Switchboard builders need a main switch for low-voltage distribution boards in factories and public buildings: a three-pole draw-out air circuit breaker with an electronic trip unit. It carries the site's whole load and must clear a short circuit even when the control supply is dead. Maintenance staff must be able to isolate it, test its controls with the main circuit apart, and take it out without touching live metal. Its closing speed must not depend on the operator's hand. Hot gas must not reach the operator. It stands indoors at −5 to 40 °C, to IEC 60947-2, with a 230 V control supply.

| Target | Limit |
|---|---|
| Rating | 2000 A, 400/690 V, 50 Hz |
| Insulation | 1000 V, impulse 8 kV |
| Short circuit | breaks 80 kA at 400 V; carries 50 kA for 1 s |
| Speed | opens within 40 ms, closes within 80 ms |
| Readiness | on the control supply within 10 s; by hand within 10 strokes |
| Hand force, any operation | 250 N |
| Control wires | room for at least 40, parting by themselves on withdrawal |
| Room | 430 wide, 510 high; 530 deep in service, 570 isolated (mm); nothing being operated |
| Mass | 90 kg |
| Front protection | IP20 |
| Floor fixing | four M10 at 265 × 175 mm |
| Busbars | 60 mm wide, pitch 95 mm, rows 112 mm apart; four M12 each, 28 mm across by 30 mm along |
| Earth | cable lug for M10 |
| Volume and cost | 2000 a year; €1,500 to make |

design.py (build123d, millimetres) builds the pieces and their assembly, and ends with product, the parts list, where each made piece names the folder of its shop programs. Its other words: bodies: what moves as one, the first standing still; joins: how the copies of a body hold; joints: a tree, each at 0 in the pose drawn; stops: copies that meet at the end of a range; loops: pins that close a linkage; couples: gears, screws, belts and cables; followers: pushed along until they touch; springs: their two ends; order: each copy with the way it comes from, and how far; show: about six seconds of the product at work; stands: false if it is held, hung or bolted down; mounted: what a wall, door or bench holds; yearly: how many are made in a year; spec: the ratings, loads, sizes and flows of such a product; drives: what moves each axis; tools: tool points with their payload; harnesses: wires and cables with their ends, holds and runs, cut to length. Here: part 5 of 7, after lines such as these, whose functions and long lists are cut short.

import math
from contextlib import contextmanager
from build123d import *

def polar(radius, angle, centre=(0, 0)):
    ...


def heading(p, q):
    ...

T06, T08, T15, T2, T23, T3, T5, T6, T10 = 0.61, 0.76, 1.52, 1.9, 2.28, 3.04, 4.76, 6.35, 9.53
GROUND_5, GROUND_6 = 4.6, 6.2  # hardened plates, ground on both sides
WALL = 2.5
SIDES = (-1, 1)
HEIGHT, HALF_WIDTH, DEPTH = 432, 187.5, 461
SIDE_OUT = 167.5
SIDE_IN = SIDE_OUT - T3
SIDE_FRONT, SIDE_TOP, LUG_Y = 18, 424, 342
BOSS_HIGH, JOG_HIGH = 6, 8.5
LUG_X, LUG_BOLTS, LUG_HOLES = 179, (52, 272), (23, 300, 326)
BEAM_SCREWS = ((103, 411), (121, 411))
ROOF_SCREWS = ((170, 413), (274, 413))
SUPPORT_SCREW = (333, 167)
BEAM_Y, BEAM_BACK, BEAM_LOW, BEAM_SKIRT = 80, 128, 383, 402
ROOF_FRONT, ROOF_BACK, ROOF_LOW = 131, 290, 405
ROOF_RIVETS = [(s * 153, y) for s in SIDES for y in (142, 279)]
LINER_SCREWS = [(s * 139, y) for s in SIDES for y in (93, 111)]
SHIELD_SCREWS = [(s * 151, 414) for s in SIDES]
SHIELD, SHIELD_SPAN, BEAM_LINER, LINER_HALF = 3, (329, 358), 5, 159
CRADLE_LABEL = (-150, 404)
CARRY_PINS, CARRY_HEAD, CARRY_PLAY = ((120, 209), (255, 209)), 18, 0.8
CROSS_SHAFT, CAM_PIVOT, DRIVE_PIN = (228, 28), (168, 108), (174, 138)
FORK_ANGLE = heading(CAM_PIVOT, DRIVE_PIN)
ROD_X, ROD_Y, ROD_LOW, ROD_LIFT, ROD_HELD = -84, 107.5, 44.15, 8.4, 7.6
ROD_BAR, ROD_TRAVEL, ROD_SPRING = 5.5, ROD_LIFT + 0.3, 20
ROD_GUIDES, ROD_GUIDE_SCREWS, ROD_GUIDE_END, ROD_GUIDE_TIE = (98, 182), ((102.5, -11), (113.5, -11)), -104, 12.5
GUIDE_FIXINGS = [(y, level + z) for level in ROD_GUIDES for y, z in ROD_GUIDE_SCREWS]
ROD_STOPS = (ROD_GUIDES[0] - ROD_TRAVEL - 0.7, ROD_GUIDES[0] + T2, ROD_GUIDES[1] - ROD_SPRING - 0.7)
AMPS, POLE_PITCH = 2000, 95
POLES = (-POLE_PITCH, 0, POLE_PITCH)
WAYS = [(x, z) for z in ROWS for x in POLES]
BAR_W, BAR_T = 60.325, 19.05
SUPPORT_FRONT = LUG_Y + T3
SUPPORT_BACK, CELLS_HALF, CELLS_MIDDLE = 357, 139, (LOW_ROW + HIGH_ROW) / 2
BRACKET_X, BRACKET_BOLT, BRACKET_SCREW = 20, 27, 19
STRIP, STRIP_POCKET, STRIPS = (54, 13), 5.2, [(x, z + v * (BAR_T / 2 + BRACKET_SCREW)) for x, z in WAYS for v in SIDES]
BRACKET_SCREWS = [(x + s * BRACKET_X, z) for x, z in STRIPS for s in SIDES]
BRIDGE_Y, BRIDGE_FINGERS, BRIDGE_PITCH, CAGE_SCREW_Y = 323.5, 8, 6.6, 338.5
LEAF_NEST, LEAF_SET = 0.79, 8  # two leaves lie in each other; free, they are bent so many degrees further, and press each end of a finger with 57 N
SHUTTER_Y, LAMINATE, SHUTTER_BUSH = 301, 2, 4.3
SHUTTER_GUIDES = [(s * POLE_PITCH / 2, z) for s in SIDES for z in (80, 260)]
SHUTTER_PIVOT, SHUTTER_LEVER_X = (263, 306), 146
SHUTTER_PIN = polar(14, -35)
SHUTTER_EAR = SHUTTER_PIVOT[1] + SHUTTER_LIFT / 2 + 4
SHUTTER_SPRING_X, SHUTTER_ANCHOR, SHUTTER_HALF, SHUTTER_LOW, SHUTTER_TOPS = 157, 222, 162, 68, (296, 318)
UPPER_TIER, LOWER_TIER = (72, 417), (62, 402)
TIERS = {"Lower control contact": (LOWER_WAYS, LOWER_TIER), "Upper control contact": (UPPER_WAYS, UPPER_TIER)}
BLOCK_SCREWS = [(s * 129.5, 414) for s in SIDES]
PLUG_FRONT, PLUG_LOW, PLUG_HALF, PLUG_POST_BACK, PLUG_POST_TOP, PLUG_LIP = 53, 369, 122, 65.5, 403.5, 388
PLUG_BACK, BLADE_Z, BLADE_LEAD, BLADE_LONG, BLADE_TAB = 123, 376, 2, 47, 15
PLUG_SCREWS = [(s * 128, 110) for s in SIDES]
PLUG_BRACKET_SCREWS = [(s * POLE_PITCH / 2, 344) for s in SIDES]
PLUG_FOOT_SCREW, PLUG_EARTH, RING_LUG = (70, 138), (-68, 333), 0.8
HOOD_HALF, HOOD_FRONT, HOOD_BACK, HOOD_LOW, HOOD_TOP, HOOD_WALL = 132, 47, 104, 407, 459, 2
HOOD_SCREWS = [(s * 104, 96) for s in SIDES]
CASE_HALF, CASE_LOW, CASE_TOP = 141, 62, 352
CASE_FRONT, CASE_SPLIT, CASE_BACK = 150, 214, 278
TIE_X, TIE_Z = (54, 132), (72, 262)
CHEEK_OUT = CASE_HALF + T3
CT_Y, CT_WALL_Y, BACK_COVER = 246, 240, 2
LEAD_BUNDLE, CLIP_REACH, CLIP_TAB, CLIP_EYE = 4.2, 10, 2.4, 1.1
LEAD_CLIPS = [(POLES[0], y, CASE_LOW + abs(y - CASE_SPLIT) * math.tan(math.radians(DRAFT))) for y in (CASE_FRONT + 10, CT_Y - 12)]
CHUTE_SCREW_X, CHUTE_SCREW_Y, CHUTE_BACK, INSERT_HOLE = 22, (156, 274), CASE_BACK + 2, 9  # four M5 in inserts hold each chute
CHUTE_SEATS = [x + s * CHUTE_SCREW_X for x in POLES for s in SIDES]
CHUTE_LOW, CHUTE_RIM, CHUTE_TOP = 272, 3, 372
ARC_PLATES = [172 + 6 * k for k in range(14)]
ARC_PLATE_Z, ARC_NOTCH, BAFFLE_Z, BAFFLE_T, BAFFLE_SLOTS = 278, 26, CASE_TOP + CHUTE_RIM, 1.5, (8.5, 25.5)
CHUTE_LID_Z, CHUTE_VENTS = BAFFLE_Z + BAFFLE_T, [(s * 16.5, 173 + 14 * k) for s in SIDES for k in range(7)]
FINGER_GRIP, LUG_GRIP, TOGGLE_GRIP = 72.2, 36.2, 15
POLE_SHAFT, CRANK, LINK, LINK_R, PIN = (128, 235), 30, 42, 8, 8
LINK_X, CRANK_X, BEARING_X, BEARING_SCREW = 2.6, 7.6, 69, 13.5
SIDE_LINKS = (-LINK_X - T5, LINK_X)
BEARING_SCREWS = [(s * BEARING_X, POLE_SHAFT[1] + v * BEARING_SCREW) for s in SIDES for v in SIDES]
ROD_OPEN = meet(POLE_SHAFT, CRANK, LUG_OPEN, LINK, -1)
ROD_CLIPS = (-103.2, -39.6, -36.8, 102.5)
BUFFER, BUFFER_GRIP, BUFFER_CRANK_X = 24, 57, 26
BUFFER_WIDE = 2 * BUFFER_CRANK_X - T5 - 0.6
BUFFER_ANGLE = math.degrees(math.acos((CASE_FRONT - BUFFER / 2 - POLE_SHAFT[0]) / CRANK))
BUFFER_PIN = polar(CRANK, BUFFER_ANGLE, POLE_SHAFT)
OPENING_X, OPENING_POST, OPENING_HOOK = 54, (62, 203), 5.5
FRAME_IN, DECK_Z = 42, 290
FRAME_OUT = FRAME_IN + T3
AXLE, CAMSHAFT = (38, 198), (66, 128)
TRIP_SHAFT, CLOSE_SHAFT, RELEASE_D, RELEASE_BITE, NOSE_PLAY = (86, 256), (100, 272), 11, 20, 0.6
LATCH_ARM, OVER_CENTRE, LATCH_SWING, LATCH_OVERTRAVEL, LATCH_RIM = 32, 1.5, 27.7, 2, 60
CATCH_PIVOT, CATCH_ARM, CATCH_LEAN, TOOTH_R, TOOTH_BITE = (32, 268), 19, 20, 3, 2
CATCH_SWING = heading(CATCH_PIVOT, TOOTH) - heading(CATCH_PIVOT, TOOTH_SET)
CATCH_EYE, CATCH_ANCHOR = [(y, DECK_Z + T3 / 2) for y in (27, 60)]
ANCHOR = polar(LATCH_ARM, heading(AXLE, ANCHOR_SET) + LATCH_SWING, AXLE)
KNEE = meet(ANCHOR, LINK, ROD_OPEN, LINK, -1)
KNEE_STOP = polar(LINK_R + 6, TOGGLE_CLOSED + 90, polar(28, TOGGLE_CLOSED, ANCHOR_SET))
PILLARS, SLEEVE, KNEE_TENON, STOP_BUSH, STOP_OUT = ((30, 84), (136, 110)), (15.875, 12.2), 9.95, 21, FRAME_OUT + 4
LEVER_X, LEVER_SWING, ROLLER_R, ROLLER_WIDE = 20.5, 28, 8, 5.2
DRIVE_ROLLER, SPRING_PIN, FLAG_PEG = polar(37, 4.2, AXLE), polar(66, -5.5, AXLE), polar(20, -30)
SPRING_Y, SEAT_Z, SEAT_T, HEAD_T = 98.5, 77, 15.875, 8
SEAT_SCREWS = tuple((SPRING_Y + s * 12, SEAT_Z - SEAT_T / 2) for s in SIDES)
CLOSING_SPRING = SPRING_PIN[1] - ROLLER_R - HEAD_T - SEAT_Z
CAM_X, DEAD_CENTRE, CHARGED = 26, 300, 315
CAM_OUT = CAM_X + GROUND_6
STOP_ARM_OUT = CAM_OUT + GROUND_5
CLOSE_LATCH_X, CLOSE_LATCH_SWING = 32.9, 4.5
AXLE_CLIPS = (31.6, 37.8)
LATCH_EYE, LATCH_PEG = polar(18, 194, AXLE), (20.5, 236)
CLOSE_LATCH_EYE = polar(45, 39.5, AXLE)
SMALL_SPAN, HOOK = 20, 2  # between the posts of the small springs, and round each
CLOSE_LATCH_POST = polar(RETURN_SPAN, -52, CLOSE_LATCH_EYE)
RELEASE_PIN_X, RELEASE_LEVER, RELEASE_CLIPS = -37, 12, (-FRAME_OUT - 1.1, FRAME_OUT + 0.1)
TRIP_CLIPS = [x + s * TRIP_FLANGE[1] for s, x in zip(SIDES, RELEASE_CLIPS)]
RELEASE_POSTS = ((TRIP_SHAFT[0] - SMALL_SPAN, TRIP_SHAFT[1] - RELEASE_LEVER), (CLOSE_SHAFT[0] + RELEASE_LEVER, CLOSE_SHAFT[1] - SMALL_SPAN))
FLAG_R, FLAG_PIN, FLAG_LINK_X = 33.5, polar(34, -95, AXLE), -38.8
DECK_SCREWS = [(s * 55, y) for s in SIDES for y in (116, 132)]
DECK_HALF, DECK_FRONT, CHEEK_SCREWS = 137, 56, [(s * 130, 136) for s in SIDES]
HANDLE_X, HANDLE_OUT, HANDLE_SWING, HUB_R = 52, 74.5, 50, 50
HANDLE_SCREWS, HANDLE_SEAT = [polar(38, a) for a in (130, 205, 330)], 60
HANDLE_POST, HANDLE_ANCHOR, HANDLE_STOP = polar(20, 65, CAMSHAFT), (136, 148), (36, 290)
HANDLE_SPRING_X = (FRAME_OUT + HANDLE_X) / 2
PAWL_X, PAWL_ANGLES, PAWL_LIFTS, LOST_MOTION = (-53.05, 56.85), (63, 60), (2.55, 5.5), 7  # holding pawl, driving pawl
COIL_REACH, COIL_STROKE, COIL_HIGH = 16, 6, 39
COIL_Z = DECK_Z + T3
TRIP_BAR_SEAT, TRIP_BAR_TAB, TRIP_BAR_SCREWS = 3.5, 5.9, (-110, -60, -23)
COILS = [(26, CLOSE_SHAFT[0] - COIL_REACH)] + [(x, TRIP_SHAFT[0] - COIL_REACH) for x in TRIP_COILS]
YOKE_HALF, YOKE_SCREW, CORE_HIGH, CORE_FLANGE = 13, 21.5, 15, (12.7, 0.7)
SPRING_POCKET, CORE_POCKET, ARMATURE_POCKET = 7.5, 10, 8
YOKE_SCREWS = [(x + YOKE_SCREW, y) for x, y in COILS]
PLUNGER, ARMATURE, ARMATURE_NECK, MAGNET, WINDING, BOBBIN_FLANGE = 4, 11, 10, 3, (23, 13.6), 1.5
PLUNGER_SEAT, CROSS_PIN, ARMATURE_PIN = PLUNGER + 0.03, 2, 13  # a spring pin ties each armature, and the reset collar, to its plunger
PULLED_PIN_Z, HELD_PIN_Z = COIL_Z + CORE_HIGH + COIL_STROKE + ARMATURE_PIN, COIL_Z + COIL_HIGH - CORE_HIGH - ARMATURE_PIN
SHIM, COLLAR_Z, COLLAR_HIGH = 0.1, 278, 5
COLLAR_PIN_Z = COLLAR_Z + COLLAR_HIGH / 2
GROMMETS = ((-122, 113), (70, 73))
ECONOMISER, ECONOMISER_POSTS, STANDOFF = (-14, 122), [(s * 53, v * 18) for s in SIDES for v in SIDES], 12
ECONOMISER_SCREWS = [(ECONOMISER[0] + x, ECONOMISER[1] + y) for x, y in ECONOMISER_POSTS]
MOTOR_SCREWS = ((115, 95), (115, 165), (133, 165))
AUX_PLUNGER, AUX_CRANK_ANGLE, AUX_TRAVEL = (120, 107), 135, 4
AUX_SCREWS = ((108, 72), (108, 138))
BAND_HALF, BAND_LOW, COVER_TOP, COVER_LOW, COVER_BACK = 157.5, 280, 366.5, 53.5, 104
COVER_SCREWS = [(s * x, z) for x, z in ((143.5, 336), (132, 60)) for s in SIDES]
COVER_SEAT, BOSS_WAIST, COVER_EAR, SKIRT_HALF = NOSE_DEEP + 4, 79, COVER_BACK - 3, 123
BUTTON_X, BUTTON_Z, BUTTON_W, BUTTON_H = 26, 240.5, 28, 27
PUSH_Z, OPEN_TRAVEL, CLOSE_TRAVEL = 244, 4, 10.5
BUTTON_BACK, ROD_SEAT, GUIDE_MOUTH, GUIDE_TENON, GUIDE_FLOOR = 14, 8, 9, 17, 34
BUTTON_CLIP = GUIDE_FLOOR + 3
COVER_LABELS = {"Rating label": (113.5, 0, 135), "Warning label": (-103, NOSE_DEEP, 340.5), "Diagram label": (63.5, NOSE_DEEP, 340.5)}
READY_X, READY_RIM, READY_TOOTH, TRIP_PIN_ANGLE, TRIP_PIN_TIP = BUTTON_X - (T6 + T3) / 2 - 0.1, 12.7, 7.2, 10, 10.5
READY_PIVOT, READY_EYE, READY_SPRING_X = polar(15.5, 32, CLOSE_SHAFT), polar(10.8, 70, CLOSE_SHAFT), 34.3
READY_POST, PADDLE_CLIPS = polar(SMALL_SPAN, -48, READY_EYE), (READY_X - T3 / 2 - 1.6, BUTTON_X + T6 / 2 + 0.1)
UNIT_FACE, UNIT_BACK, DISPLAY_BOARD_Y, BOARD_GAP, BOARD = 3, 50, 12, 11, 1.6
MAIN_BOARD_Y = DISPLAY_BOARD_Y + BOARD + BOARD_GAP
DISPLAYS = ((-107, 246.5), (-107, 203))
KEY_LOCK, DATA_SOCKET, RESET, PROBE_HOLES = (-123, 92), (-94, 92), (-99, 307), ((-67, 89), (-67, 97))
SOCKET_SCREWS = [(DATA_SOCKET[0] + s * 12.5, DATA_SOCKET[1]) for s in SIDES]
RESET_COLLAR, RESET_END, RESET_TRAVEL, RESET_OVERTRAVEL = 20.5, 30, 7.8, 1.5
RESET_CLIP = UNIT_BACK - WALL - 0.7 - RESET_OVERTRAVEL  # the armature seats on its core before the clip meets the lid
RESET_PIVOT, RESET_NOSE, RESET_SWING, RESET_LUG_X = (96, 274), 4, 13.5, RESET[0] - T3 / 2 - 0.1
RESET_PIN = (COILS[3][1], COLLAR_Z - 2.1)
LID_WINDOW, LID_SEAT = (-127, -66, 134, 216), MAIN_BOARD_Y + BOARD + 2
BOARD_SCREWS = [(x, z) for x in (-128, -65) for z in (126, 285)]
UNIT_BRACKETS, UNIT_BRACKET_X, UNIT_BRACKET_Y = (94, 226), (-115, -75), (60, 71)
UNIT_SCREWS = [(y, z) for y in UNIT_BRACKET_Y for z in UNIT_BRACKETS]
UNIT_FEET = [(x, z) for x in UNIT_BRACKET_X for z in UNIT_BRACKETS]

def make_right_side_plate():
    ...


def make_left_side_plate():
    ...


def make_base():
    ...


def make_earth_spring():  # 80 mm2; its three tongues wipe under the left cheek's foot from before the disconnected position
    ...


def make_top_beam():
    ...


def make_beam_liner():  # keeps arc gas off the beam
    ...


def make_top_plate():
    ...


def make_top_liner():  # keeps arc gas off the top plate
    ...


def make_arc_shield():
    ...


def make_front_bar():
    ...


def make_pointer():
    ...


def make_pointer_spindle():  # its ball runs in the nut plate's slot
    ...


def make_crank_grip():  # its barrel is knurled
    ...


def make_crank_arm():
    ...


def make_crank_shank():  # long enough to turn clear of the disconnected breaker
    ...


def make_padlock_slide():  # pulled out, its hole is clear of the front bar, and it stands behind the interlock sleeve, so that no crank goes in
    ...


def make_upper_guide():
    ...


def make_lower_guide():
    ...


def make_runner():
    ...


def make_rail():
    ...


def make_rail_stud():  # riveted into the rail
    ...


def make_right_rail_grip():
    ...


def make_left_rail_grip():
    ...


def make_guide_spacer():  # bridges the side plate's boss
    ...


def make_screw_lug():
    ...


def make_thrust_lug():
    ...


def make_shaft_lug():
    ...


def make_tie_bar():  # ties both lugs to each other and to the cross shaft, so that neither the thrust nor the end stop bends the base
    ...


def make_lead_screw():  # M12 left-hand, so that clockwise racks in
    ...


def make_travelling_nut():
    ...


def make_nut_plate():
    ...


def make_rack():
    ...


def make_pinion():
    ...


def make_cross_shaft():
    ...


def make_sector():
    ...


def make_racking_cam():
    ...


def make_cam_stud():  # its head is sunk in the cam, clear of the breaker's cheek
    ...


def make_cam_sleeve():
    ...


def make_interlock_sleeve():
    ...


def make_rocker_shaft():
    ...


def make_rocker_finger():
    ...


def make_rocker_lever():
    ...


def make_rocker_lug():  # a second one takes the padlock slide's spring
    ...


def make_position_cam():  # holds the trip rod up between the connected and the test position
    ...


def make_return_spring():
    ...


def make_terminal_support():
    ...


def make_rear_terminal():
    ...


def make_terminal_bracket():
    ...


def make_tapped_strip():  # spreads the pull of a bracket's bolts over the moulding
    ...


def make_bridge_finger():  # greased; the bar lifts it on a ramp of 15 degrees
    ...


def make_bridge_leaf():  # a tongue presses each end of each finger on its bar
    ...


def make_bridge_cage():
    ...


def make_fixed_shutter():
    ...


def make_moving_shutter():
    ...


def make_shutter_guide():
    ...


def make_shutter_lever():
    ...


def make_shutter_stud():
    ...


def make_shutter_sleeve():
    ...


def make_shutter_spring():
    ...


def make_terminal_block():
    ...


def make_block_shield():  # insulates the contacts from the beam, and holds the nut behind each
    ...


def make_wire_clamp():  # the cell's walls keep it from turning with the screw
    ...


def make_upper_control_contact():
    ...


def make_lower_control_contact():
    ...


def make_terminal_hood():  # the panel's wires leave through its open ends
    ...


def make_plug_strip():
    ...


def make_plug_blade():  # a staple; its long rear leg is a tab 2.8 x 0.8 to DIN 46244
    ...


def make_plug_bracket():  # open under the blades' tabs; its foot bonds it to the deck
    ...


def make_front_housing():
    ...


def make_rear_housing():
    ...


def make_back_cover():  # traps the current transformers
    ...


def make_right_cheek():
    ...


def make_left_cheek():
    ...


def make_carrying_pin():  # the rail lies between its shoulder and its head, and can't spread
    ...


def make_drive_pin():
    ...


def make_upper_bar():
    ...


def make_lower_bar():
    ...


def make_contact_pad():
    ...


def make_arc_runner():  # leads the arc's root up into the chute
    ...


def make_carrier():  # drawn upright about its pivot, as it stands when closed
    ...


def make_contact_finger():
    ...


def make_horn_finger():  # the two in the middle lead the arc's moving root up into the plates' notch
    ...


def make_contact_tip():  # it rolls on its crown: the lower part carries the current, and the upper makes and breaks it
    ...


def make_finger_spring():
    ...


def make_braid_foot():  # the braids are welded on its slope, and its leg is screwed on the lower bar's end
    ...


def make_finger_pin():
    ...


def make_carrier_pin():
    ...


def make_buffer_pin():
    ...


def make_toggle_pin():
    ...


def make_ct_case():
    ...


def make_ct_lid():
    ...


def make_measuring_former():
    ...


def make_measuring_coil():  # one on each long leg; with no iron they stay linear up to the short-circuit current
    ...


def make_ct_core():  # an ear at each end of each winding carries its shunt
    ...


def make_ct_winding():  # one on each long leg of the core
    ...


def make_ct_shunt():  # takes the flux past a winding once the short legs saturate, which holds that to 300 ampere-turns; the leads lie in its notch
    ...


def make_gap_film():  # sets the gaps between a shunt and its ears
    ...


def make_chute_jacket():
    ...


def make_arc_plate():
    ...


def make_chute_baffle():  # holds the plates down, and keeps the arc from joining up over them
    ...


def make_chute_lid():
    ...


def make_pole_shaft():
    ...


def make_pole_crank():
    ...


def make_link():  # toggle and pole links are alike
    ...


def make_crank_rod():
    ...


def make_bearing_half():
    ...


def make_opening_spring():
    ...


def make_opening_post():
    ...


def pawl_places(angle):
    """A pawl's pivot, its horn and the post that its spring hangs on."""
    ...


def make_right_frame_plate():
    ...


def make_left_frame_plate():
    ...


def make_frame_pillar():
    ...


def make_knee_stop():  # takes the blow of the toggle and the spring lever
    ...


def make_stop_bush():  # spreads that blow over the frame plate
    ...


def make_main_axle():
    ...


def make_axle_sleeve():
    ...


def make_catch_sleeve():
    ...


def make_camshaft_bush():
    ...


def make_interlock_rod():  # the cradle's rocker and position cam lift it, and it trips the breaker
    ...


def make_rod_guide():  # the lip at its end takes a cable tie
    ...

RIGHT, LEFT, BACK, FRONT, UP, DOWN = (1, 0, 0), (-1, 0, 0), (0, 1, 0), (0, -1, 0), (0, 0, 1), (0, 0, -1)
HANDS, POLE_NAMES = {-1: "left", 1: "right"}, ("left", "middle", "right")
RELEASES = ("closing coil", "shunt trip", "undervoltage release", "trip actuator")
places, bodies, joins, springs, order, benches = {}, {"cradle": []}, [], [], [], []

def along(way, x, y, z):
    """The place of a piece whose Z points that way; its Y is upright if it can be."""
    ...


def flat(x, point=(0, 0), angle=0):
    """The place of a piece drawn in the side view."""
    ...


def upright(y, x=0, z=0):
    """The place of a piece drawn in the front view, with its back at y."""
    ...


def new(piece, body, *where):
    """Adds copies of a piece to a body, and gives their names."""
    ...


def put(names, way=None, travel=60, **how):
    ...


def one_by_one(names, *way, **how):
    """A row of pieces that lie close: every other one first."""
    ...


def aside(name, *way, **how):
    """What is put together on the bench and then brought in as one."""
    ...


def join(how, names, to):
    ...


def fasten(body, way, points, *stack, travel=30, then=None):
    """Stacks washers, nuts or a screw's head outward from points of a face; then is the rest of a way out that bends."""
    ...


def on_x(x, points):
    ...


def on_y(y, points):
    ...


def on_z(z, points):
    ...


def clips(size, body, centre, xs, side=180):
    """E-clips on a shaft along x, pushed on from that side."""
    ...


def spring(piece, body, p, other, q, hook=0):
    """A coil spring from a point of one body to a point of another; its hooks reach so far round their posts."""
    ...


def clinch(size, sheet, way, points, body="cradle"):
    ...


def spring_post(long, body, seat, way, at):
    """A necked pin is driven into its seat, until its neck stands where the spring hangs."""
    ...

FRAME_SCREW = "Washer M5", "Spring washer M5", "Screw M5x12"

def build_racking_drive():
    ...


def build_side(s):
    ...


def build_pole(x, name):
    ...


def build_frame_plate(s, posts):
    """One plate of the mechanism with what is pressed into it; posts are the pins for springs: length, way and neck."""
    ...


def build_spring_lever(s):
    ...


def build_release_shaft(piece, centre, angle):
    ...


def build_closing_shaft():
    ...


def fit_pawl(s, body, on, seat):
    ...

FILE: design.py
def build_mechanism():
    pivot, _, post = pawl_places(PAWL_ANGLES[0])
    left = build_frame_plate(-1, [(10, LEFT, (PAWL_X[0] + T6 / 2, *post))] + [(10, RIGHT, p) for p in on_x(RELEASE_PIN_X, RELEASE_POSTS)])
    put(new("Frame pillar", "breaker", *[flat(0, p) for p in PILLARS]) + new("Knee stop", "breaker", flat(0, KNEE_STOP)) + new("Main axle", "breaker", flat(0, AXLE)), RIGHT)
    fasten("breaker", LEFT, on_x(-FRAME_OUT, PILLARS + (AXLE,)), *FRAME_SCREW)
    fasten("breaker", LEFT, [(-STOP_OUT, *KNEE_STOP)], "Conical washer M6", "Bolt M6x16")
    with aside("camshaft", RIGHT, 120):
        put(new("Camshaft", "camshaft", flat(0, CAMSHAFT)))
        put(new("Charging cam", "camshaft", flat(-CAM_OUT, CAMSHAFT)), LEFT)
        put(new("Camshaft ring", "camshaft", flat(-STOP_ARM_OUT, CAMSHAFT)), LEFT)
    put(new("Contact flag", "contact flag", flat(0, AXLE)), RIGHT, 140)
    put(new("Flag link", "flag link", flat(FLAG_LINK_X, FLAG_PIN, heading(FLAG_PIN, ROD_OPEN))), RIGHT, 140)
    with aside("left spring lever", RIGHT, 140):
        arm = build_spring_lever(-1)
        pins = join("press", put(new("Lever pin", "spring lever", flat(0, DRIVE_ROLLER), flat(0, SPRING_PIN)), RIGHT), arm)
        put(new("Drive roller", "spring lever", flat(0.2 - LEVER_X, DRIVE_ROLLER), flat(0.2 - LEVER_X, SPRING_PIN)), RIGHT)  # they turn on their pins
    with aside("closing spring", RIGHT, 140):
        seat, top = put(new("Spring seat", "breaker")), (0, SPRING_Y, SEAT_Z + CLOSING_SPRING)
        join("press", put(new("Spring guide", "breaker", Pos(0, SPRING_Y, SEAT_Z)), UP), seat)
        put(spring("Closing spring", "spring head", top, "breaker", (0, SPRING_Y, SEAT_Z)), UP, 80)
        put(new("Spring head", "spring head", Pos(*top)), UP, 80)
    fasten("breaker", LEFT, on_x(-FRAME_OUT, SEAT_SCREWS), *FRAME_SCREW)
    put(new("Axle sleeve", "breaker", flat(-LEVER_X, AXLE)), RIGHT, 140)
    with aside("toggle", RIGHT, 140):
        put(new("Trip latch", "trip latch", flat(-T5 / 2, AXLE, LATCH_SWING)))
        for s, x in zip(SIDES, SIDE_LINKS):
            put(new("Link", "front links", flat(x, ANCHOR, heading(ANCHOR, KNEE))), (s, 0, 0))
        put(new("Link", "rear link", flat(-T5 / 2, KNEE, heading(KNEE, ROD_OPEN))), BACK)
        for point in (ANCHOR, KNEE):
            put(new("Toggle pin", "front links", flat(0, point)), LEFT)
            clips(6, "front links", point, [TOGGLE_GRIP / 2])
    with aside("right spring lever", RIGHT, 140):
        join("press", pins, build_spring_lever(1))
        put(new("Spring flag", "spring lever", flat(0, AXLE)), LEFT)
    put(new("Charging cam", "camshaft", flat(CAM_X, CAMSHAFT)), RIGHT, 80)
    put(new("Stop arm", "camshaft", flat(CAM_OUT, CAMSHAFT)), RIGHT, 80)
    with aside("trip shaft", RIGHT, 230):
        shaft, way = build_release_shaft("Trip shaft", TRIP_SHAFT, -90), (0, *polar(1, TRIP_PIN_ANGLE))
        join("press", put(new("Pin 3x16", "trip shaft", along(way, READY_X, *polar(TRIP_PIN_TIP - 16, TRIP_PIN_ANGLE, TRIP_SHAFT))), way), shaft)
    put(new("Trip catch", "trip catch", flat(-T5 / 2, CATCH_PIVOT, CATCH_SWING)), (0, *polar(1, 150)))
    put(new("Catch sleeve", "breaker", flat(-FRAME_IN, CATCH_PIVOT), flat(LINK_X, CATCH_PIVOT)), UP)
    put(new("Frame pillar", "breaker", flat(0, CATCH_PIVOT)), RIGHT, 140)
    fasten("breaker", LEFT, [(-FRAME_OUT, *CATCH_PIVOT)], *FRAME_SCREW)
    with aside("closing shaft", RIGHT, 140):
        build_closing_shaft()
    put(new("Closing latch", "closing latch", flat(CLOSE_LATCH_X, AXLE)), RIGHT, 80)
    clips(9, "breaker", AXLE, AXLE_CLIPS, 260)
    put(new("Button guide", "breaker"), path=[[3, 0, 0], [0, -60, 0]])
    with aside("right frame plate", RIGHT):
        build_frame_plate(1, [(12, LEFT, (CLOSE_LATCH_X + T5 / 2, *CLOSE_LATCH_POST)), (12, LEFT, (READY_SPRING_X, *READY_POST)), (8, RIGHT, (HANDLE_SPRING_X, *HANDLE_ANCHOR))])
    fasten("breaker", RIGHT, on_x(FRAME_OUT, PILLARS + (AXLE, CATCH_PIVOT) + SEAT_SCREWS), *FRAME_SCREW)
    fasten("breaker", RIGHT, [(STOP_OUT, *KNEE_STOP)], "Conical washer M6", "Bolt M6x16")
    for body, centre, angle, post, ends in (("trip shaft", TRIP_SHAFT, -90, RELEASE_POSTS[0], TRIP_CLIPS), ("closing shaft", CLOSE_SHAFT, 0, RELEASE_POSTS[1], RELEASE_CLIPS)):
        clips(8, body, centre, ends, 140)
        put(spring("Small spring", "breaker", (RELEASE_PIN_X, *post), body, (RELEASE_PIN_X, *polar(RELEASE_LEVER, angle, centre)), HOOK), UP)
    put(spring("Small spring", "breaker", (READY_SPRING_X, *READY_POST), "ready pawl", (READY_SPRING_X, *READY_EYE), HOOK), UP)  # draws the pawl in, and the paddle back
    put(new("Trip bar", "trip shaft", Pos(0, TRIP_SHAFT[0], TRIP_SHAFT[1] + TRIP_BAR_SEAT)), UP)
    fasten("trip shaft", UP, [(x, TRIP_SHAFT[0], TRIP_SHAFT[1] + TRIP_BAR_SEAT + T2) for x in TRIP_BAR_SCREWS], "Spring washer M3", "Screw M3x8")
    put(spring("Latch spring", "breaker", (0, *LATCH_PEG), "trip latch", (0, *LATCH_EYE), HOOK), FRONT)
    put(spring("Return spring", "breaker", (CLOSE_LATCH_X + T5 / 2, *CLOSE_LATCH_POST), "closing latch", (CLOSE_LATCH_X + T5 / 2, *CLOSE_LATCH_EYE), HOOK), BACK)
    put(new("Washer M6", "breaker", along(LEFT, -FRAME_OUT, *pivot)), LEFT)
    fit_pawl(-1, "holding pawl", "breaker", left)
    for s, name in zip(SIDES, ("Open", "Close")):
        body, x = f"{name.lower()} button", s * BUTTON_X
        put(spring("Button spring", "breaker", (x, GUIDE_FLOOR, PUSH_Z), body, (x, BUTTON_BACK, PUSH_Z)), FRONT)
        with aside(body, FRONT, 100):
            cap = put(new(f"{name} button", body, Pos(x, 0, BUTTON_Z)))
            join("press", put(new(f"{name} rod", body, along(BACK, x, 0, PUSH_Z)), BACK), cap)
        put(new("Clip 4", body, along(BACK, x, BUTTON_CLIP, PUSH_Z) * Rot(Z=-90)), UP)


def build_handle():
    put(new("Camshaft ring", "camshaft", flat(HANDLE_X - GROUND_5 - 0.15, CAMSHAFT)), RIGHT)
    with aside("handle plate", RIGHT):
        core = put(new("Handle plate", "handle", flat(HANDLE_X, CAMSHAFT)))
        spring_post(8, "handle", core, RIGHT, (PAWL_X[1] + T6 / 2, *pawl_places(PAWL_ANGLES[1])[2]))
        spring_post(8, "handle", core, LEFT, (HANDLE_SPRING_X, *HANDLE_POST))
    fit_pawl(1, "driving pawl", "handle", core)
    put(spring("Handle spring", "breaker", (HANDLE_SPRING_X, *HANDLE_ANCHOR), "handle", (HANDLE_SPRING_X, *HANDLE_POST), HOOK), UP, 20)
    put(new("Handle grip", "handle", flat(0, CAMSHAFT)), RIGHT)
    fasten("handle", RIGHT, [(HANDLE_SEAT, CAMSHAFT[0] + y, CAMSHAFT[1] + z) for y, z in HANDLE_SCREWS], "Screw M3x8")


def cross_pin(long, body, seats, x, y, z):
    join("press", put(new(f"Spring pin {CROSS_PIN}x{long}", body, along(BACK, x, y - long / 2, z)), FRONT, 20), seats)


def build_release(name, x, y):
    """The closing coil and the shunt trip pull their armature down; the other two hold it up against a spring."""
    foot, held, polarised = Pos(x, y, COIL_Z), name in RELEASES[2:], name == RELEASES[3]
    way, end = (DOWN, COIL_Z + COIL_HIGH) if held else (UP, COIL_Z)
    back, face = (0, 0, -way[2]), end + way[2] * (CORE_HIGH + COIL_STROKE * (not held))
    bobbin = put(new("Coil bobbin", "breaker", foot))
    join("glue", put(new("Actuator winding" if polarised else "Coil winding", "breaker", foot * Pos(0, 0, BOBBIN_FLANGE)), in_place="wound"), bobbin)
    core = put(new("Actuator core" if polarised else "Coil core", "breaker", along(way, x, y, end)), back)
    if polarised:  # the spring seats core and magnet on the yoke
        put(new("Magnet", "breaker", along(way, x, y, end)), back)
    else:
        join("glue", put(new("Residual shim", "breaker", along(way, x, y, end + way[2] * (CORE_HIGH - SHIM))), way), core)
    put(spring("Actuator spring" if polarised else "Tripping spring" if held else "Plunger spring", "breaker", (x, y, end + way[2] * (CORE_HIGH - CORE_POCKET)), name, (x, y, face + way[2] * ARMATURE_POCKET)), way)
    with aside(f"{name} plunger", way, 90):
        armature = put(new("Armature", name, along(way, x, y, face)))
        rod = put(new("Closing plunger" if name == RELEASES[0] else "Trip plunger", name, foot), UP, 90)
        cross_pin(10, name, armature + rod, x, y, HELD_PIN_Z if held else PULLED_PIN_Z)
    put(new("Holding yoke" if held else "Coil yoke", "breaker", foot), UP)
    return rod


def build_releases():
    with aside("deck", UP):
        deck = put(new("Deck", "breaker"))
        with aside("reset crank", DOWN):
            crank = put(new("Reset crank", "reset crank", flat(RESET[0] - T3 / 2, RESET_PIVOT)))
            join("press", put(new("Pin 4x18", "reset crank", along(LEFT, RESET[0] + T3 / 2, *RESET_PIN)), LEFT), crank)
        join("press", put(new("Pawl pin", "breaker", along(RIGHT, RESET[0] + T3 / 2 + 0.1, *RESET_PIVOT)), RIGHT), deck)
        join("press", put(new(f"Standoff M3x{STANDOFF}", "breaker", *[Pos(x, y, DECK_Z) for x, y in ECONOMISER_SCREWS]), DOWN), deck)
        put(new("Grommet", "breaker", *[Pos(x, y, COIL_Z) for x, y in GROMMETS]), UP)
    fasten("breaker", UP, on_z(COIL_Z, DECK_SCREWS + CHEEK_SCREWS), "Spring washer M4", "Screw M4x8")
    put(spring("Catch spring", "breaker", (0, *CATCH_ANCHOR), "trip catch", (0, *CATCH_EYE), HOOK), UP)
    put(new("Economiser board", "breaker", Pos(*ECONOMISER, DECK_Z + STANDOFF) * Rot(Z=180)), UP)
    fasten("breaker", UP, on_z(DECK_Z + STANDOFF + BOARD, ECONOMISER_SCREWS), "Spring washer M3", "Screw M3x8")
    collar = put(new("Reset collar", RELEASES[3], Pos(*COILS[3], COLLAR_Z)), FRONT)
    for name, point in zip(RELEASES, COILS):
        with aside(name, UP, 90):
            rod = build_release(name, *point)
    cross_pin(16, RELEASES[3], collar + rod, *COILS[3], COLLAR_PIN_Z)
    fasten("breaker", UP, on_z(COIL_Z + T2, YOKE_SCREWS), "Spring washer M4", "Screw M4x6")
    put(new("Auxiliary switch", "breaker", Pos(0, 0, COIL_Z)) + new("Auxiliary plunger", "auxiliary plunger", Pos(*AUX_PLUNGER, COIL_Z)), UP, 90)
    fasten("breaker", UP, on_z(COIL_Z + 3, AUX_SCREWS), "Spring washer M4", "Screw M4x8")


def build_interlock_rod():
    put(new("Rod guide", "breaker", *[Pos(0, 0, z) for z in ROD_GUIDES]), LEFT)
    fasten("breaker", LEFT, on_x(-FRAME_OUT - T2, GUIDE_FIXINGS), "Spring washer M4", "Screw M4x6", travel=100)
    put(spring("Button spring", "breaker", (ROD_X, ROD_Y, ROD_GUIDES[1]), "interlock rod", (ROD_X, ROD_Y, ROD_GUIDES[1] - ROD_SPRING)), LEFT)
    put(new("Interlock rod", "interlock rod", Pos(ROD_X, ROD_Y, 0)), DOWN, 230)
    put(new("Clip 4", "interlock rod", *[Pos(ROD_X, ROD_Y, z) for z in ROD_STOPS]), LEFT)


def build_trip_unit():
    inside = UNIT_FACE + WALL
    put(new("Trip unit case", "breaker"))
    put(new("Keypad", "breaker") + new("Data socket", "breaker", upright(inside, *DATA_SOCKET)), BACK)
    fasten("breaker", FRONT, on_y(UNIT_FACE, SOCKET_SCREWS), "Screw M3x6")
    put(new("Key lock", "breaker", upright(UNIT_FACE, *KEY_LOCK)), FRONT)
    put(new("Lock nut", "breaker", along(BACK, KEY_LOCK[0], inside, KEY_LOCK[1])), BACK)
    x, z = RESET
    put(spring("Reset spring", "breaker", (x, inside, z), "reset button", (x, RESET_COLLAR, z)), BACK)
    with aside("reset button", BACK):
        cap = put(new("Reset button", "reset button", along(BACK, x, 0, z)))
        join("press", put(new("Reset rod", "reset button", along(BACK, x, 0, z)), BACK), cap)
        put(new("Clip 4", "reset button", along(BACK, x, RESET_CLIP, z) * Rot(Z=-90)), UP)
    with aside("display board", BACK):
        board = put(new("Display board", "breaker", upright(DISPLAY_BOARD_Y + BOARD)))
        join("solder", put(new("Display", "breaker", *[upright(DISPLAY_BOARD_Y, *p) for p in DISPLAYS]), FRONT), board)
    fasten("breaker", BACK, on_y(DISPLAY_BOARD_Y + BOARD, BOARD_SCREWS), "Board spacer", travel=50)
    put(new("Main board", "breaker", along(BACK, 0, MAIN_BOARD_Y, 0)), BACK)
    with aside("trip unit lid", BACK, 80):
        lid = put(new("Trip unit lid", "breaker"))
        join("press", put(new("Heat-set insert M3x4", "breaker", *[along(BACK, *p) for p in on_y(UNIT_BACK, UNIT_FEET)]), BACK), lid)  # melted in
    fasten("breaker", BACK, on_y(LID_SEAT, BOARD_SCREWS), "Tapping screw 2.9x22", travel=50)
    put(new("Trip unit bracket", "breaker", *[Pos(0, 0, z) for z in UNIT_BRACKETS]), BACK)
    fasten("breaker", BACK, on_y(UNIT_BACK + T2, UNIT_FEET), "Screw M3x6")


def chute_inserts(half, y):
    join("press", put(new("Insert M5", "breaker", *[Pos(x, y, CASE_TOP) for x in CHUTE_SEATS]), UP), half)


def build_breaker():
    chute_inserts(put(new("Rear housing", "breaker")), CHUTE_SCREW_Y[1])
    for x, name in zip(POLES, POLE_NAMES):
        build_pole(x, name)
    with aside("front housing", FRONT, 110):
        half = put(new("Front housing", "breaker"))
        seats = on_y(CASE_FRONT, BEARING_SCREWS) + on_y(COVER_BACK, COVER_SCREWS[:2])
        join("press", put(new("Insert M5", "breaker", *[along(FRONT, *p) for p in seats]), FRONT), half)
        chute_inserts(half, CHUTE_SCREW_Y[0])
    put(new("Cable clip", "breaker", *[Pos(*p) for p in LEAD_CLIPS]), DOWN)
    fasten("breaker", DOWN, [(x + CLIP_REACH, y, z - CLIP_TAB) for x, y, z in LEAD_CLIPS], "Tapping screw 2.9x9.5")
    put(new("Bearing half", "breaker", *[along(BACK, s * BEARING_X, *POLE_SHAFT) for s in SIDES]), FRONT)
    with aside("pole shaft", FRONT):
        shaft = put(new("Pole shaft", "pole shaft", flat(0, POLE_SHAFT)))
        down = heading(POLE_SHAFT, ROD_OPEN)
        for x, angle in ((CRANK_X + T5 / 2, down), (BUFFER_CRANK_X, BUFFER_ANGLE), (POLE_PITCH, down)):
            for s in SIDES:
                join("weld", put(new("Pole crank", "pole shaft", flat(s * x - T5 / 2, POLE_SHAFT, angle)), (s, 0, 0), 130), shaft)
        join("weld", put(new("Pole crank", "pole shaft", flat(AUX_PLUNGER[0] - T5 / 2, POLE_SHAFT, AUX_CRANK_ANGLE)), RIGHT), shaft)
        put(new("Buffer", "pole shaft", flat(-BUFFER_WIDE / 2, BUFFER_PIN)), UP)
        put(new("Buffer pin", "pole shaft", flat(0, BUFFER_PIN)), LEFT, 70)
        clips(6, "pole shaft", BUFFER_PIN, [BUFFER_GRIP / 2])
    put(new("Bearing half", "breaker", *[along(FRONT, s * BEARING_X, *POLE_SHAFT) for s in SIDES]), FRONT)
    fasten("breaker", FRONT, on_y(2 * POLE_SHAFT[0] - CASE_FRONT, BEARING_SCREWS), "Screw M5x50", travel=60)
    with aside("mechanism", FRONT, 80):
        build_mechanism()
        build_handle()
    put(new("Crank rod", "pole shaft", flat(0, ROD_OPEN)), RIGHT, 260)
    clips(6, "pole shaft", ROD_OPEN, ROD_CLIPS, 270)
    for s in SIDES:
        put(spring("Opening spring", "breaker", (s * OPENING_X, *OPENING_POST), "pole shaft", (s * OPENING_X, *ROD_OPEN), OPENING_HOOK), path=[[s * 12, 0, 0], [0, -25, 0], [s * 100, 0, 0]])
    build_interlock_rod()
    put(new("Back cover", "breaker", upright(CASE_BACK + BACK_COVER)), BACK)
    for s in SIDES:
        ties = [(s * TIE_X[0], z) for z in TIE_Z]
        fasten("breaker", BACK, on_y(CASE_BACK + BACK_COVER, ties), "Washer M6", "Cap screw M6x140", travel=180)
        fasten("breaker", FRONT, on_y(CASE_FRONT - T3, ties), "Nut M6", travel=10, then=(s * 120, 0, 10))
    put(new("Motor case", "breaker") + new("Motor shaft", "camshaft", flat(0, CAMSHAFT)), RIGHT, 80)
    for s in SIDES:
        with aside(f"{HANDS[s]} cheek", (s, 0, 0)):
            cheek = put(new(f"{HANDS[s].title()} cheek", "breaker"))
            pins = [along((s, 0, 0), s * CHEEK_OUT, *p) for p in (DRIVE_PIN, *CARRY_PINS)]
            join("weld", put(new("Drive pin", "breaker", pins[0]) + new("Carrying pin", "breaker", *pins[1:]), (s, 0, 0)), cheek)
        ties = [(s * TIE_X[1], z) for z in TIE_Z]
        fasten("breaker", BACK, on_y(CASE_BACK + T3, ties), "Cap screw M6x140", travel=180)
        for v, tie, travel in zip(SIDES, ties, (10, 22)):
            fasten("breaker", FRONT, on_y(CASE_FRONT - T3, [tie]), "Nut M6", travel=travel, then=(-s * 4, 0, v * 110))
    fasten("breaker", RIGHT, on_x(CHEEK_OUT, MOTOR_SCREWS), "Large washer M5", "Spring washer M5", "Screw M5x12")
    build_releases()
    with aside("trip unit", path=[[0, 0, 3.6], [0, -120, 0]]):
        build_trip_unit()
    fasten("breaker", LEFT, on_x(-FRAME_OUT - T2, UNIT_SCREWS), "Spring washer M4", "Screw M4x6", travel=120)
    for x, name in zip(POLES, POLE_NAMES):
        with aside(f"{name} arc chute", UP, 100):
            put(new("Chute jacket", "breaker", Pos(x, 0, 0)))
            put(new("Arc plate", "breaker", *[upright(y + T2 / 2, x, ARC_PLATE_Z) for y in ARC_PLATES]), UP, 90)
            put(new("Chute baffle", "breaker", Pos(x, 0, BAFFLE_Z)), UP)
            put(new("Chute lid", "breaker", Pos(x, 0, 0)), UP)
    fasten("breaker", UP, [(x, y, CHUTE_LID_Z + CHUTE_RIM) for x in CHUTE_SEATS for y in CHUTE_SCREW_Y], "Washer M5", "Screw M5x16")
    with aside("plug bracket", path=[[0, -3, 0], [0, 0, 60]]):
        bracket = put(new("Plug bracket", "breaker"))
        clinch(4, bracket, DOWN, on_z(PLUG_LOW - T2, PLUG_SCREWS), "breaker")
        clinch(4, bracket, BACK, on_y(CASE_FRONT, [PLUG_EARTH]), "breaker")
    fasten("breaker", FRONT, on_y(CASE_FRONT - T2, PLUG_BRACKET_SCREWS), "Tapping screw 4.8x13")
    fasten("breaker", UP, on_z(COIL_Z + T2, [PLUG_FOOT_SCREW]), "Spring washer M4", "Screw M4x6", travel=100)
    fasten("breaker", FRONT, on_y(CASE_FRONT - T2 - RING_LUG, [PLUG_EARTH]), "Spring washer M4", "Screw M4x6", travel=45, then=(0, 0, 80))
    with aside("plug strip", UP):
        strip = put(new("Plug strip", "breaker"))
        join("press", put(new("Plug blade", "breaker", *[Pos(x, y - BLADE_LEAD, BLADE_Z) for row, (y, _) in TIERS.values() for x in row]), UP), strip)
    fasten("breaker", UP, on_z(PLUG_LOW + 3, PLUG_SCREWS), "Screw M4x8")
    cover = put(new("Front cover", "breaker"), FRONT, 120)
    fasten("breaker", FRONT, on_y(COVER_SEAT, COVER_SCREWS[:2]), "Screw M5x60", travel=120)
    fasten("breaker", FRONT, on_y(COVER_EAR, COVER_SCREWS[2:]), "Washer M5", "Screw M5x12", travel=120)
    for piece, (x, y, z) in COVER_LABELS.items():
        join("glue", put(new(piece, "breaker", upright(y, x, z)), FRONT), cover)


def build_terminals():
    put(new("Terminal support", "cradle"))
    put(new("Tapped strip", "cradle", *[upright(SUPPORT_FRONT + STRIP_POCKET, x, z) for x, z in STRIPS]), FRONT)
    for k, (x, z) in enumerate(WAYS):
        faces = {v: Pos(x, 0, z) * Rot(Y=90 - 90 * v) * Pos(0, 0, BAR_T / 2) for v in SIDES}
        with aside(f"terminal {k + 1}", FRONT, 170):
            put(new("Rear terminal", "cradle", Pos(x, 0, z)))
            put(new("Bridge cage", "cradle", Pos(x, BRIDGE_Y, z)), FRONT)
            for s, face in faces.items():
                fasten("cradle", (s, 0, 0), [(x + s * (BAR_W / 2 + T15), CAGE_SCREW_Y, z)], "Screw M4x8")
                row = [face * flat(BRIDGE_PITCH * (n - (BRIDGE_FINGERS - 1) / 2) - T6 / 2, (BRIDGE_Y, 0)) for n in range(BRIDGE_FINGERS)]
                one_by_one(new("Bridge finger", "cradle", *row), path=[[0, 0, s * 2.75], [0, -50, 0]])  # each rocks under its tongue of the leaf
                for level in (0, LEAF_NEST):
                    put(new("Bridge leaf", "cradle", face * Pos(0, BRIDGE_Y, level)), FRONT)
        put(new("Terminal bracket", "cradle", *[face * Pos(0, SUPPORT_BACK, 0) for face in faces.values()]), BACK, 110)
    fasten("cradle", BACK, on_y(SUPPORT_BACK + T5, BRACKET_SCREWS), "Conical washer M6", "Bolt M6x20", travel=120)
    for v, stack, travel in ((1, ["Bolt M6x40"], 40.2), (-1, ["Conical washer M6", "Nut M6"], 12)):
        fasten("cradle", (0, 0, v), [(x + s * BRACKET_X, SUPPORT_BACK + BRACKET_BOLT, z + v * (BAR_T / 2 + T5)) for x, z in WAYS for s in SIDES], *stack, travel=travel, then=(0, 110, 0))
    put(new("Fixed shutter", "cradle", upright(SHUTTER_Y + LAMINATE)), FRONT)
    put(new("Moving shutter", "shutter", upright(SHUTTER_Y - 0.15)), FRONT)
    put(new("Shutter guide", "cradle", *[upright(SHUTTER_Y, *p) for p in SHUTTER_GUIDES]), FRONT)
    fasten("cradle", FRONT, on_y(SHUTTER_Y - SHUTTER_BUSH, SHUTTER_GUIDES), "Tapping screw 4.2x19")
    for s in SIDES:
        x = s * SHUTTER_SPRING_X
        put(spring("Shutter spring", "cradle", (x, SHUTTER_Y, SHUTTER_ANCHOR), "shutter", (x, SHUTTER_Y, SHUTTER_EAR + 3)), (s, 0, 0))


def build_back():
    for s in SIDES:
        out, body = (s, 0, 0), f"{HANDS[s]} shutter lever"
        with aside(body, BACK, 110):
            arm = put(new("Shutter lever", body, flat(s * (SHUTTER_LEVER_X + T3 / 2) - T3 / 2, SHUTTER_PIVOT)))
            join("press", put(new("Pin 5x8", body, Pos(0, *SHUTTER_PIN) * along((-s, 0, 0), s * (SHUTTER_LEVER_X + T3), *SHUTTER_PIVOT)), out), arm)
            put(new("Shutter stud", "cradle", along(out, 0, *SHUTTER_PIVOT)), (-s, 0, 0))
            put(new("Shutter sleeve", "cradle", along((-s, 0, 0), s * SIDE_IN, *SHUTTER_PIVOT)), out)
        fasten("cradle", out, [(s * SIDE_OUT, *SHUTTER_PIVOT)], "Washer M8", "Spring washer M8", "Bolt M8x16")
    with aside("terminals", BACK):
        build_terminals()
    for s in SIDES:
        lugs = [(s * LUG_X, z) for z in LUG_BOLTS]
        fasten("cradle", FRONT, on_y(LUG_Y, lugs), "Washer M8", "Bolt M8x25", travel=25.5, then=(s * 40, 0, 0))
        fasten("cradle", BACK, on_y(SUPPORT_BACK, lugs), "Washer M8", "Nut M8")
        fasten("cradle", (s, 0, 0), [(s * (SIDE_OUT + BOSS_HIGH), *SUPPORT_SCREW)], "Tapping screw 4.8x13")


def build_top():
    with aside("top beam", path=[[0, 13, 0], [0, 0, 80]]):
        beam = put(new("Top beam", "cradle"))
        clinch(5, beam, BACK, on_y(BEAM_Y + T23, BLOCK_SCREWS))
        for s in SIDES:
            clinch(5, beam, (-s, 0, 0), on_x(s * (SIDE_IN - T23), BEAM_SCREWS))
        clinch(4, beam, DOWN, on_z(SIDE_TOP - T23, HOOD_SCREWS))
        put(new("Beam liner", "cradle", Pos(0, 0, SIDE_TOP - T23 - BEAM_LINER)), DOWN)
        fasten("cradle", UP, on_z(SIDE_TOP, LINER_SCREWS), "Screw M4x12")
        fasten("cradle", DOWN, on_z(SIDE_TOP - T23 - BEAM_LINER, LINER_SCREWS), "Washer M4", "Nut M4")
        with aside("block shield", FRONT):
            shield = put(new("Block shield", "cradle"))
            join("press", put(new("Square nut M3", "cradle", *[along(BACK, x, y + T06, z) for row, (y, z) in TIERS.values() for x in row]), FRONT, 20), shield)
        with aside("terminal block", FRONT):
            block = put(new("Terminal block", "cradle"))
            for piece, (row, tier) in TIERS.items():
                join("press", put(new(piece, "cradle", *[Pos(x, *tier) for x in row]), BACK), block)
        fasten("cradle", FRONT, on_y(UPPER_TIER[0], BLOCK_SCREWS), "Washer M5", "Screw M5x16")
        for row, tier in TIERS.values():
            fasten("cradle", FRONT, [(x, *tier) for x in row], "Wire clamp", "Screw M3x6")
        join("glue", put(new("Cradle label", "cradle", upright(BEAM_Y, *CRADLE_LABEL)), FRONT), beam)
    with aside("top plate", UP, 120):
        roof = put(new("Top plate", "cradle"))
        clinch(4, roof, FRONT, on_y(ROOF_BACK - T2, SHIELD_SCREWS))
        for s in SIDES:
            clinch(4, roof, (-s, 0, 0), on_x(s * (SIDE_IN - T2), ROOF_SCREWS))
        put(new("Top liner", "cradle", Pos(0, 0, HEIGHT - T2 - LAMINATE)), DOWN)
        fasten("cradle", UP, on_z(HEIGHT, ROOF_RIVETS), "Rivet")
        put(new("Arc shield", "cradle", upright(ROOF_BACK + SHIELD)), BACK)
        fasten("cradle", BACK, on_y(ROOF_BACK + SHIELD, SHIELD_SCREWS), "Screw M4x8")
    for s in SIDES:
        fasten("cradle", (s, 0, 0), on_x(s * SIDE_OUT, BEAM_SCREWS), "Washer M5", "Screw M5x12")
        fasten("cradle", (s, 0, 0), on_x(s * SIDE_OUT, ROOF_SCREWS), "Screw M4x8")
    put(new("Terminal hood", "cradle"), UP)
    fasten("cradle", UP, on_z(SIDE_TOP + HOOD_WALL, HOOD_SCREWS), "Washer M4", "Screw M4x8")


build_racking_drive()
build_side(-1)
build_side(1)
with aside("breaker", path=[[0, *polar(10, FORK_ANGLE)], [0, *polar(22, FORK_ANGLE - 17)], [0, 0, 360]]):
    build_breaker()
build_back()
build_top()


def copies(piece, part):
    return [place * part for place in places[piece]]


if __name__ == "__main__":
    assembly = Compound(children=[
        *copies("Right side plate", make_right_side_plate()),  # Right side plate
        *copies("Left side plate", make_left_side_plate()),  # Left side plate
        *copies("Base", make_base()),  # Base
        *copies("Earth spring", make_earth_spring()),  # Earth spring
        *copies("Top beam", make_top_beam()),  # Top beam
        *copies("Beam liner", make_beam_liner()),  # Beam liner
        *copies("Top plate", make_top_plate()),  # Top plate
        *copies("Top liner", make_top_liner()),  # Top liner
        *copies("Arc shield", make_arc_shield()),  # Arc shield
        *copies("Front bar", make_front_bar()),  # Front bar
        *copies("Pointer", make_pointer()),  # Pointer
        *copies("Pointer spindle", make_pointer_spindle()),  # Pointer spindle
        *copies("Crank grip", make_crank_grip()),  # Crank grip
        *copies("Crank arm", make_crank_arm()),  # Crank arm
        *copies("Crank shank", make_crank_shank()),  # Crank shank
        *copies("Padlock slide", make_padlock_slide()),  # Padlock slide
        *copies("Upper guide", make_upper_guide()),  # Upper guide
        *copies("Lower guide", make_lower_guide()),  # Lower guide
        *copies("Runner", make_runner()),  # Runner
        *copies("Rail", make_rail()),  # Rail
        *copies("Rail stud", make_rail_stud()),  # Rail stud
        *copies("Right rail grip", make_right_rail_grip()),  # Right rail grip

        *copies("Left rail grip", make_left_rail_grip()),  # Left rail grip
        *copies("Guide spacer", make_guide_spacer()),  # Guide spacer
        *copies("Screw lug", make_screw_lug()),  # Screw lug
        *copies("Thrust lug", make_thrust_lug()),  # Thrust lug
        *copies("Shaft lug", make_shaft_lug()),  # Shaft lug
        *copies("Tie bar", make_tie_bar()),  # Tie bar
        *copies("Lead screw", make_lead_screw()),  # Lead screw
        *copies("Travelling nut", make_travelling_nut()),  # Travelling nut
        *copies("Nut plate", make_nut_plate()),  # Nut plate
        *copies("Rack", make_rack()),  # Rack
        *copies("Pinion", make_pinion()),  # Pinion
        *copies("Cross shaft", make_cross_shaft()),  # Cross shaft
        *copies("Sector", make_sector()),  # Sector
        *copies("Racking cam", make_racking_cam()),  # Racking cam
        *copies("Cam stud", make_cam_stud()),  # Cam stud
        *copies("Cam sleeve", make_cam_sleeve()),  # Cam sleeve
        *copies("Interlock sleeve", make_interlock_sleeve()),  # Interlock sleeve
        *copies("Rocker shaft", make_rocker_shaft()),  # Rocker shaft
        *copies("Rocker finger", make_rocker_finger()),  # Rocker finger
        *copies("Rocker lever", make_rocker_lever()),  # Rocker lever
        *copies("Rocker lug", make_rocker_lug()),  # Rocker lug
        *copies("Position cam", make_position_cam()),  # Position cam
        *copies("Return spring", make_return_spring()),  # Return spring
        *copies("Terminal support", make_terminal_support()),  # Terminal support
        *copies("Rear terminal", make_rear_terminal()),  # Rear terminal
        *copies("Terminal bracket", make_terminal_bracket()),  # Terminal bracket
        *copies("Tapped strip", make_tapped_strip()),  # Tapped strip
        *copies("Bridge finger", make_bridge_finger()),  # Bridge finger
        *copies("Bridge leaf", make_bridge_leaf()),  # Bridge leaf
        *copies("Bridge cage", make_bridge_cage()),  # Bridge cage
        *copies("Fixed shutter", make_fixed_shutter()),  # Fixed shutter
        *copies("Moving shutter", make_moving_shutter()),  # Moving shutter
        *copies("Shutter guide", make_shutter_guide()),  # Shutter guide
        *copies("Shutter lever", make_shutter_lever()),  # Shutter lever
        *copies("Shutter stud", make_shutter_stud()),  # Shutter stud
        *copies("Shutter sleeve", make_shutter_sleeve()),  # Shutter sleeve
        *copies("Shutter spring", make_shutter_spring()),  # Shutter spring
        *copies("Terminal block", make_terminal_block()),  # Terminal block
        *copies("Block shield", make_block_shield()),  # Block shield
        *copies("Wire clamp", make_wire_clamp()),  # Wire clamp
        *copies("Upper control contact", make_upper_control_contact()),  # Upper control contact
        *copies("Lower control contact", make_lower_control_contact()),  # Lower control contact
        *copies("Terminal hood", make_terminal_hood()),  # Terminal hood
        *copies("Plug strip", make_plug_strip()),  # Plug strip
        *copies("Plug blade", make_plug_blade()),  # Plug blade
        *copies("Plug bracket", make_plug_bracket()),  # Plug bracket
        *copies("Front housing", make_front_housing()),  # Front housing
        *copies("Rear housing", make_rear_housing()),  # Rear housing
        *copies("Back cover", make_back_cover()),  # Back cover
        *copies("Right cheek", make_right_cheek()),  # Right cheek
        *copies("Left cheek", make_left_cheek()),  # Left cheek
        *copies("Carrying pin", make_carrying_pin()),  # Carrying pin
        *copies("Drive pin", make_drive_pin()),  # Drive pin
        *copies("Upper bar", make_upper_bar()),  # Upper bar
        *copies("Lower bar", make_lower_bar()),  # Lower bar
        *copies("Contact pad", make_contact_pad()),  # Contact pad
        *copies("Arc runner", make_arc_runner()),  # Arc runner
        *copies("Carrier", make_carrier()),  # Carrier
        *copies("Contact finger", make_contact_finger()),  # Contact finger
        *copies("Horn finger", make_horn_finger()),  # Horn finger
        *copies("Contact tip", make_contact_tip()),  # Contact tip
        *copies("Finger spring", make_finger_spring()),  # Finger spring
        *copies("Braid foot", make_braid_foot()),  # Braid foot
        *copies("Finger pin", make_finger_pin()),  # Finger pin
        *copies("Carrier pin", make_carrier_pin()),  # Carrier pin
        *copies("Buffer pin", make_buffer_pin()),  # Buffer pin
        *copies("Toggle pin", make_toggle_pin()),  # Toggle pin
        *copies("CT case", make_ct_case()),  # CT case
        *copies("CT lid", make_ct_lid()),  # CT lid
        *copies("Measuring former", make_measuring_former()),  # Measuring former
        *copies("Measuring coil", make_measuring_coil()),  # Measuring coil
        *copies("CT core", make_ct_core()),  # CT core
        *copies("CT winding", make_ct_winding()),  # CT winding
        *copies("CT shunt", make_ct_shunt()),  # CT shunt
        *copies("Gap film", make_gap_film()),  # Gap film
        *copies("Chute jacket", make_chute_jacket()),  # Chute jacket
        *copies("Arc plate", make_arc_plate()),  # Arc plate
        *copies("Chute baffle", make_chute_baffle()),  # Chute baffle
        *copies("Chute lid", make_chute_lid()),  # Chute lid
        *copies("Pole shaft", make_pole_shaft()),  # Pole shaft
        *copies("Pole crank", make_pole_crank()),  # Pole crank
        *copies("Link", make_link()),  # Link
        *copies("Crank rod", make_crank_rod()),  # Crank rod
        *copies("Bearing half", make_bearing_half()),  # Bearing half
        *copies("Opening spring", make_opening_spring()),  # Opening spring
        *copies("Rod guide", make_rod_guide()),  # Rod guide
        *copies("Interlock rod", make_interlock_rod()),  # Interlock rod
        *copies("Opening post", make_opening_post()),  # Opening post
        *copies("Right frame plate", make_right_frame_plate()),  # Right frame plate
        *copies("Left frame plate", make_left_frame_plate()),  # Left frame plate
        *copies("Frame pillar", make_frame_pillar()),  # Frame pillar
        *copies("Knee stop", make_knee_stop()),  # Knee stop
        *copies("Stop bush", make_stop_bush()),  # Stop bush
        *copies("Main axle", make_main_axle()),  # Main axle
        *copies("Axle sleeve", make_axle_sleeve()),  # Axle sleeve
        *copies("Catch sleeve", make_catch_sleeve()),  # Catch sleeve
        *copies("Camshaft bush", make_camshaft_bush()),  # Camshaft bush
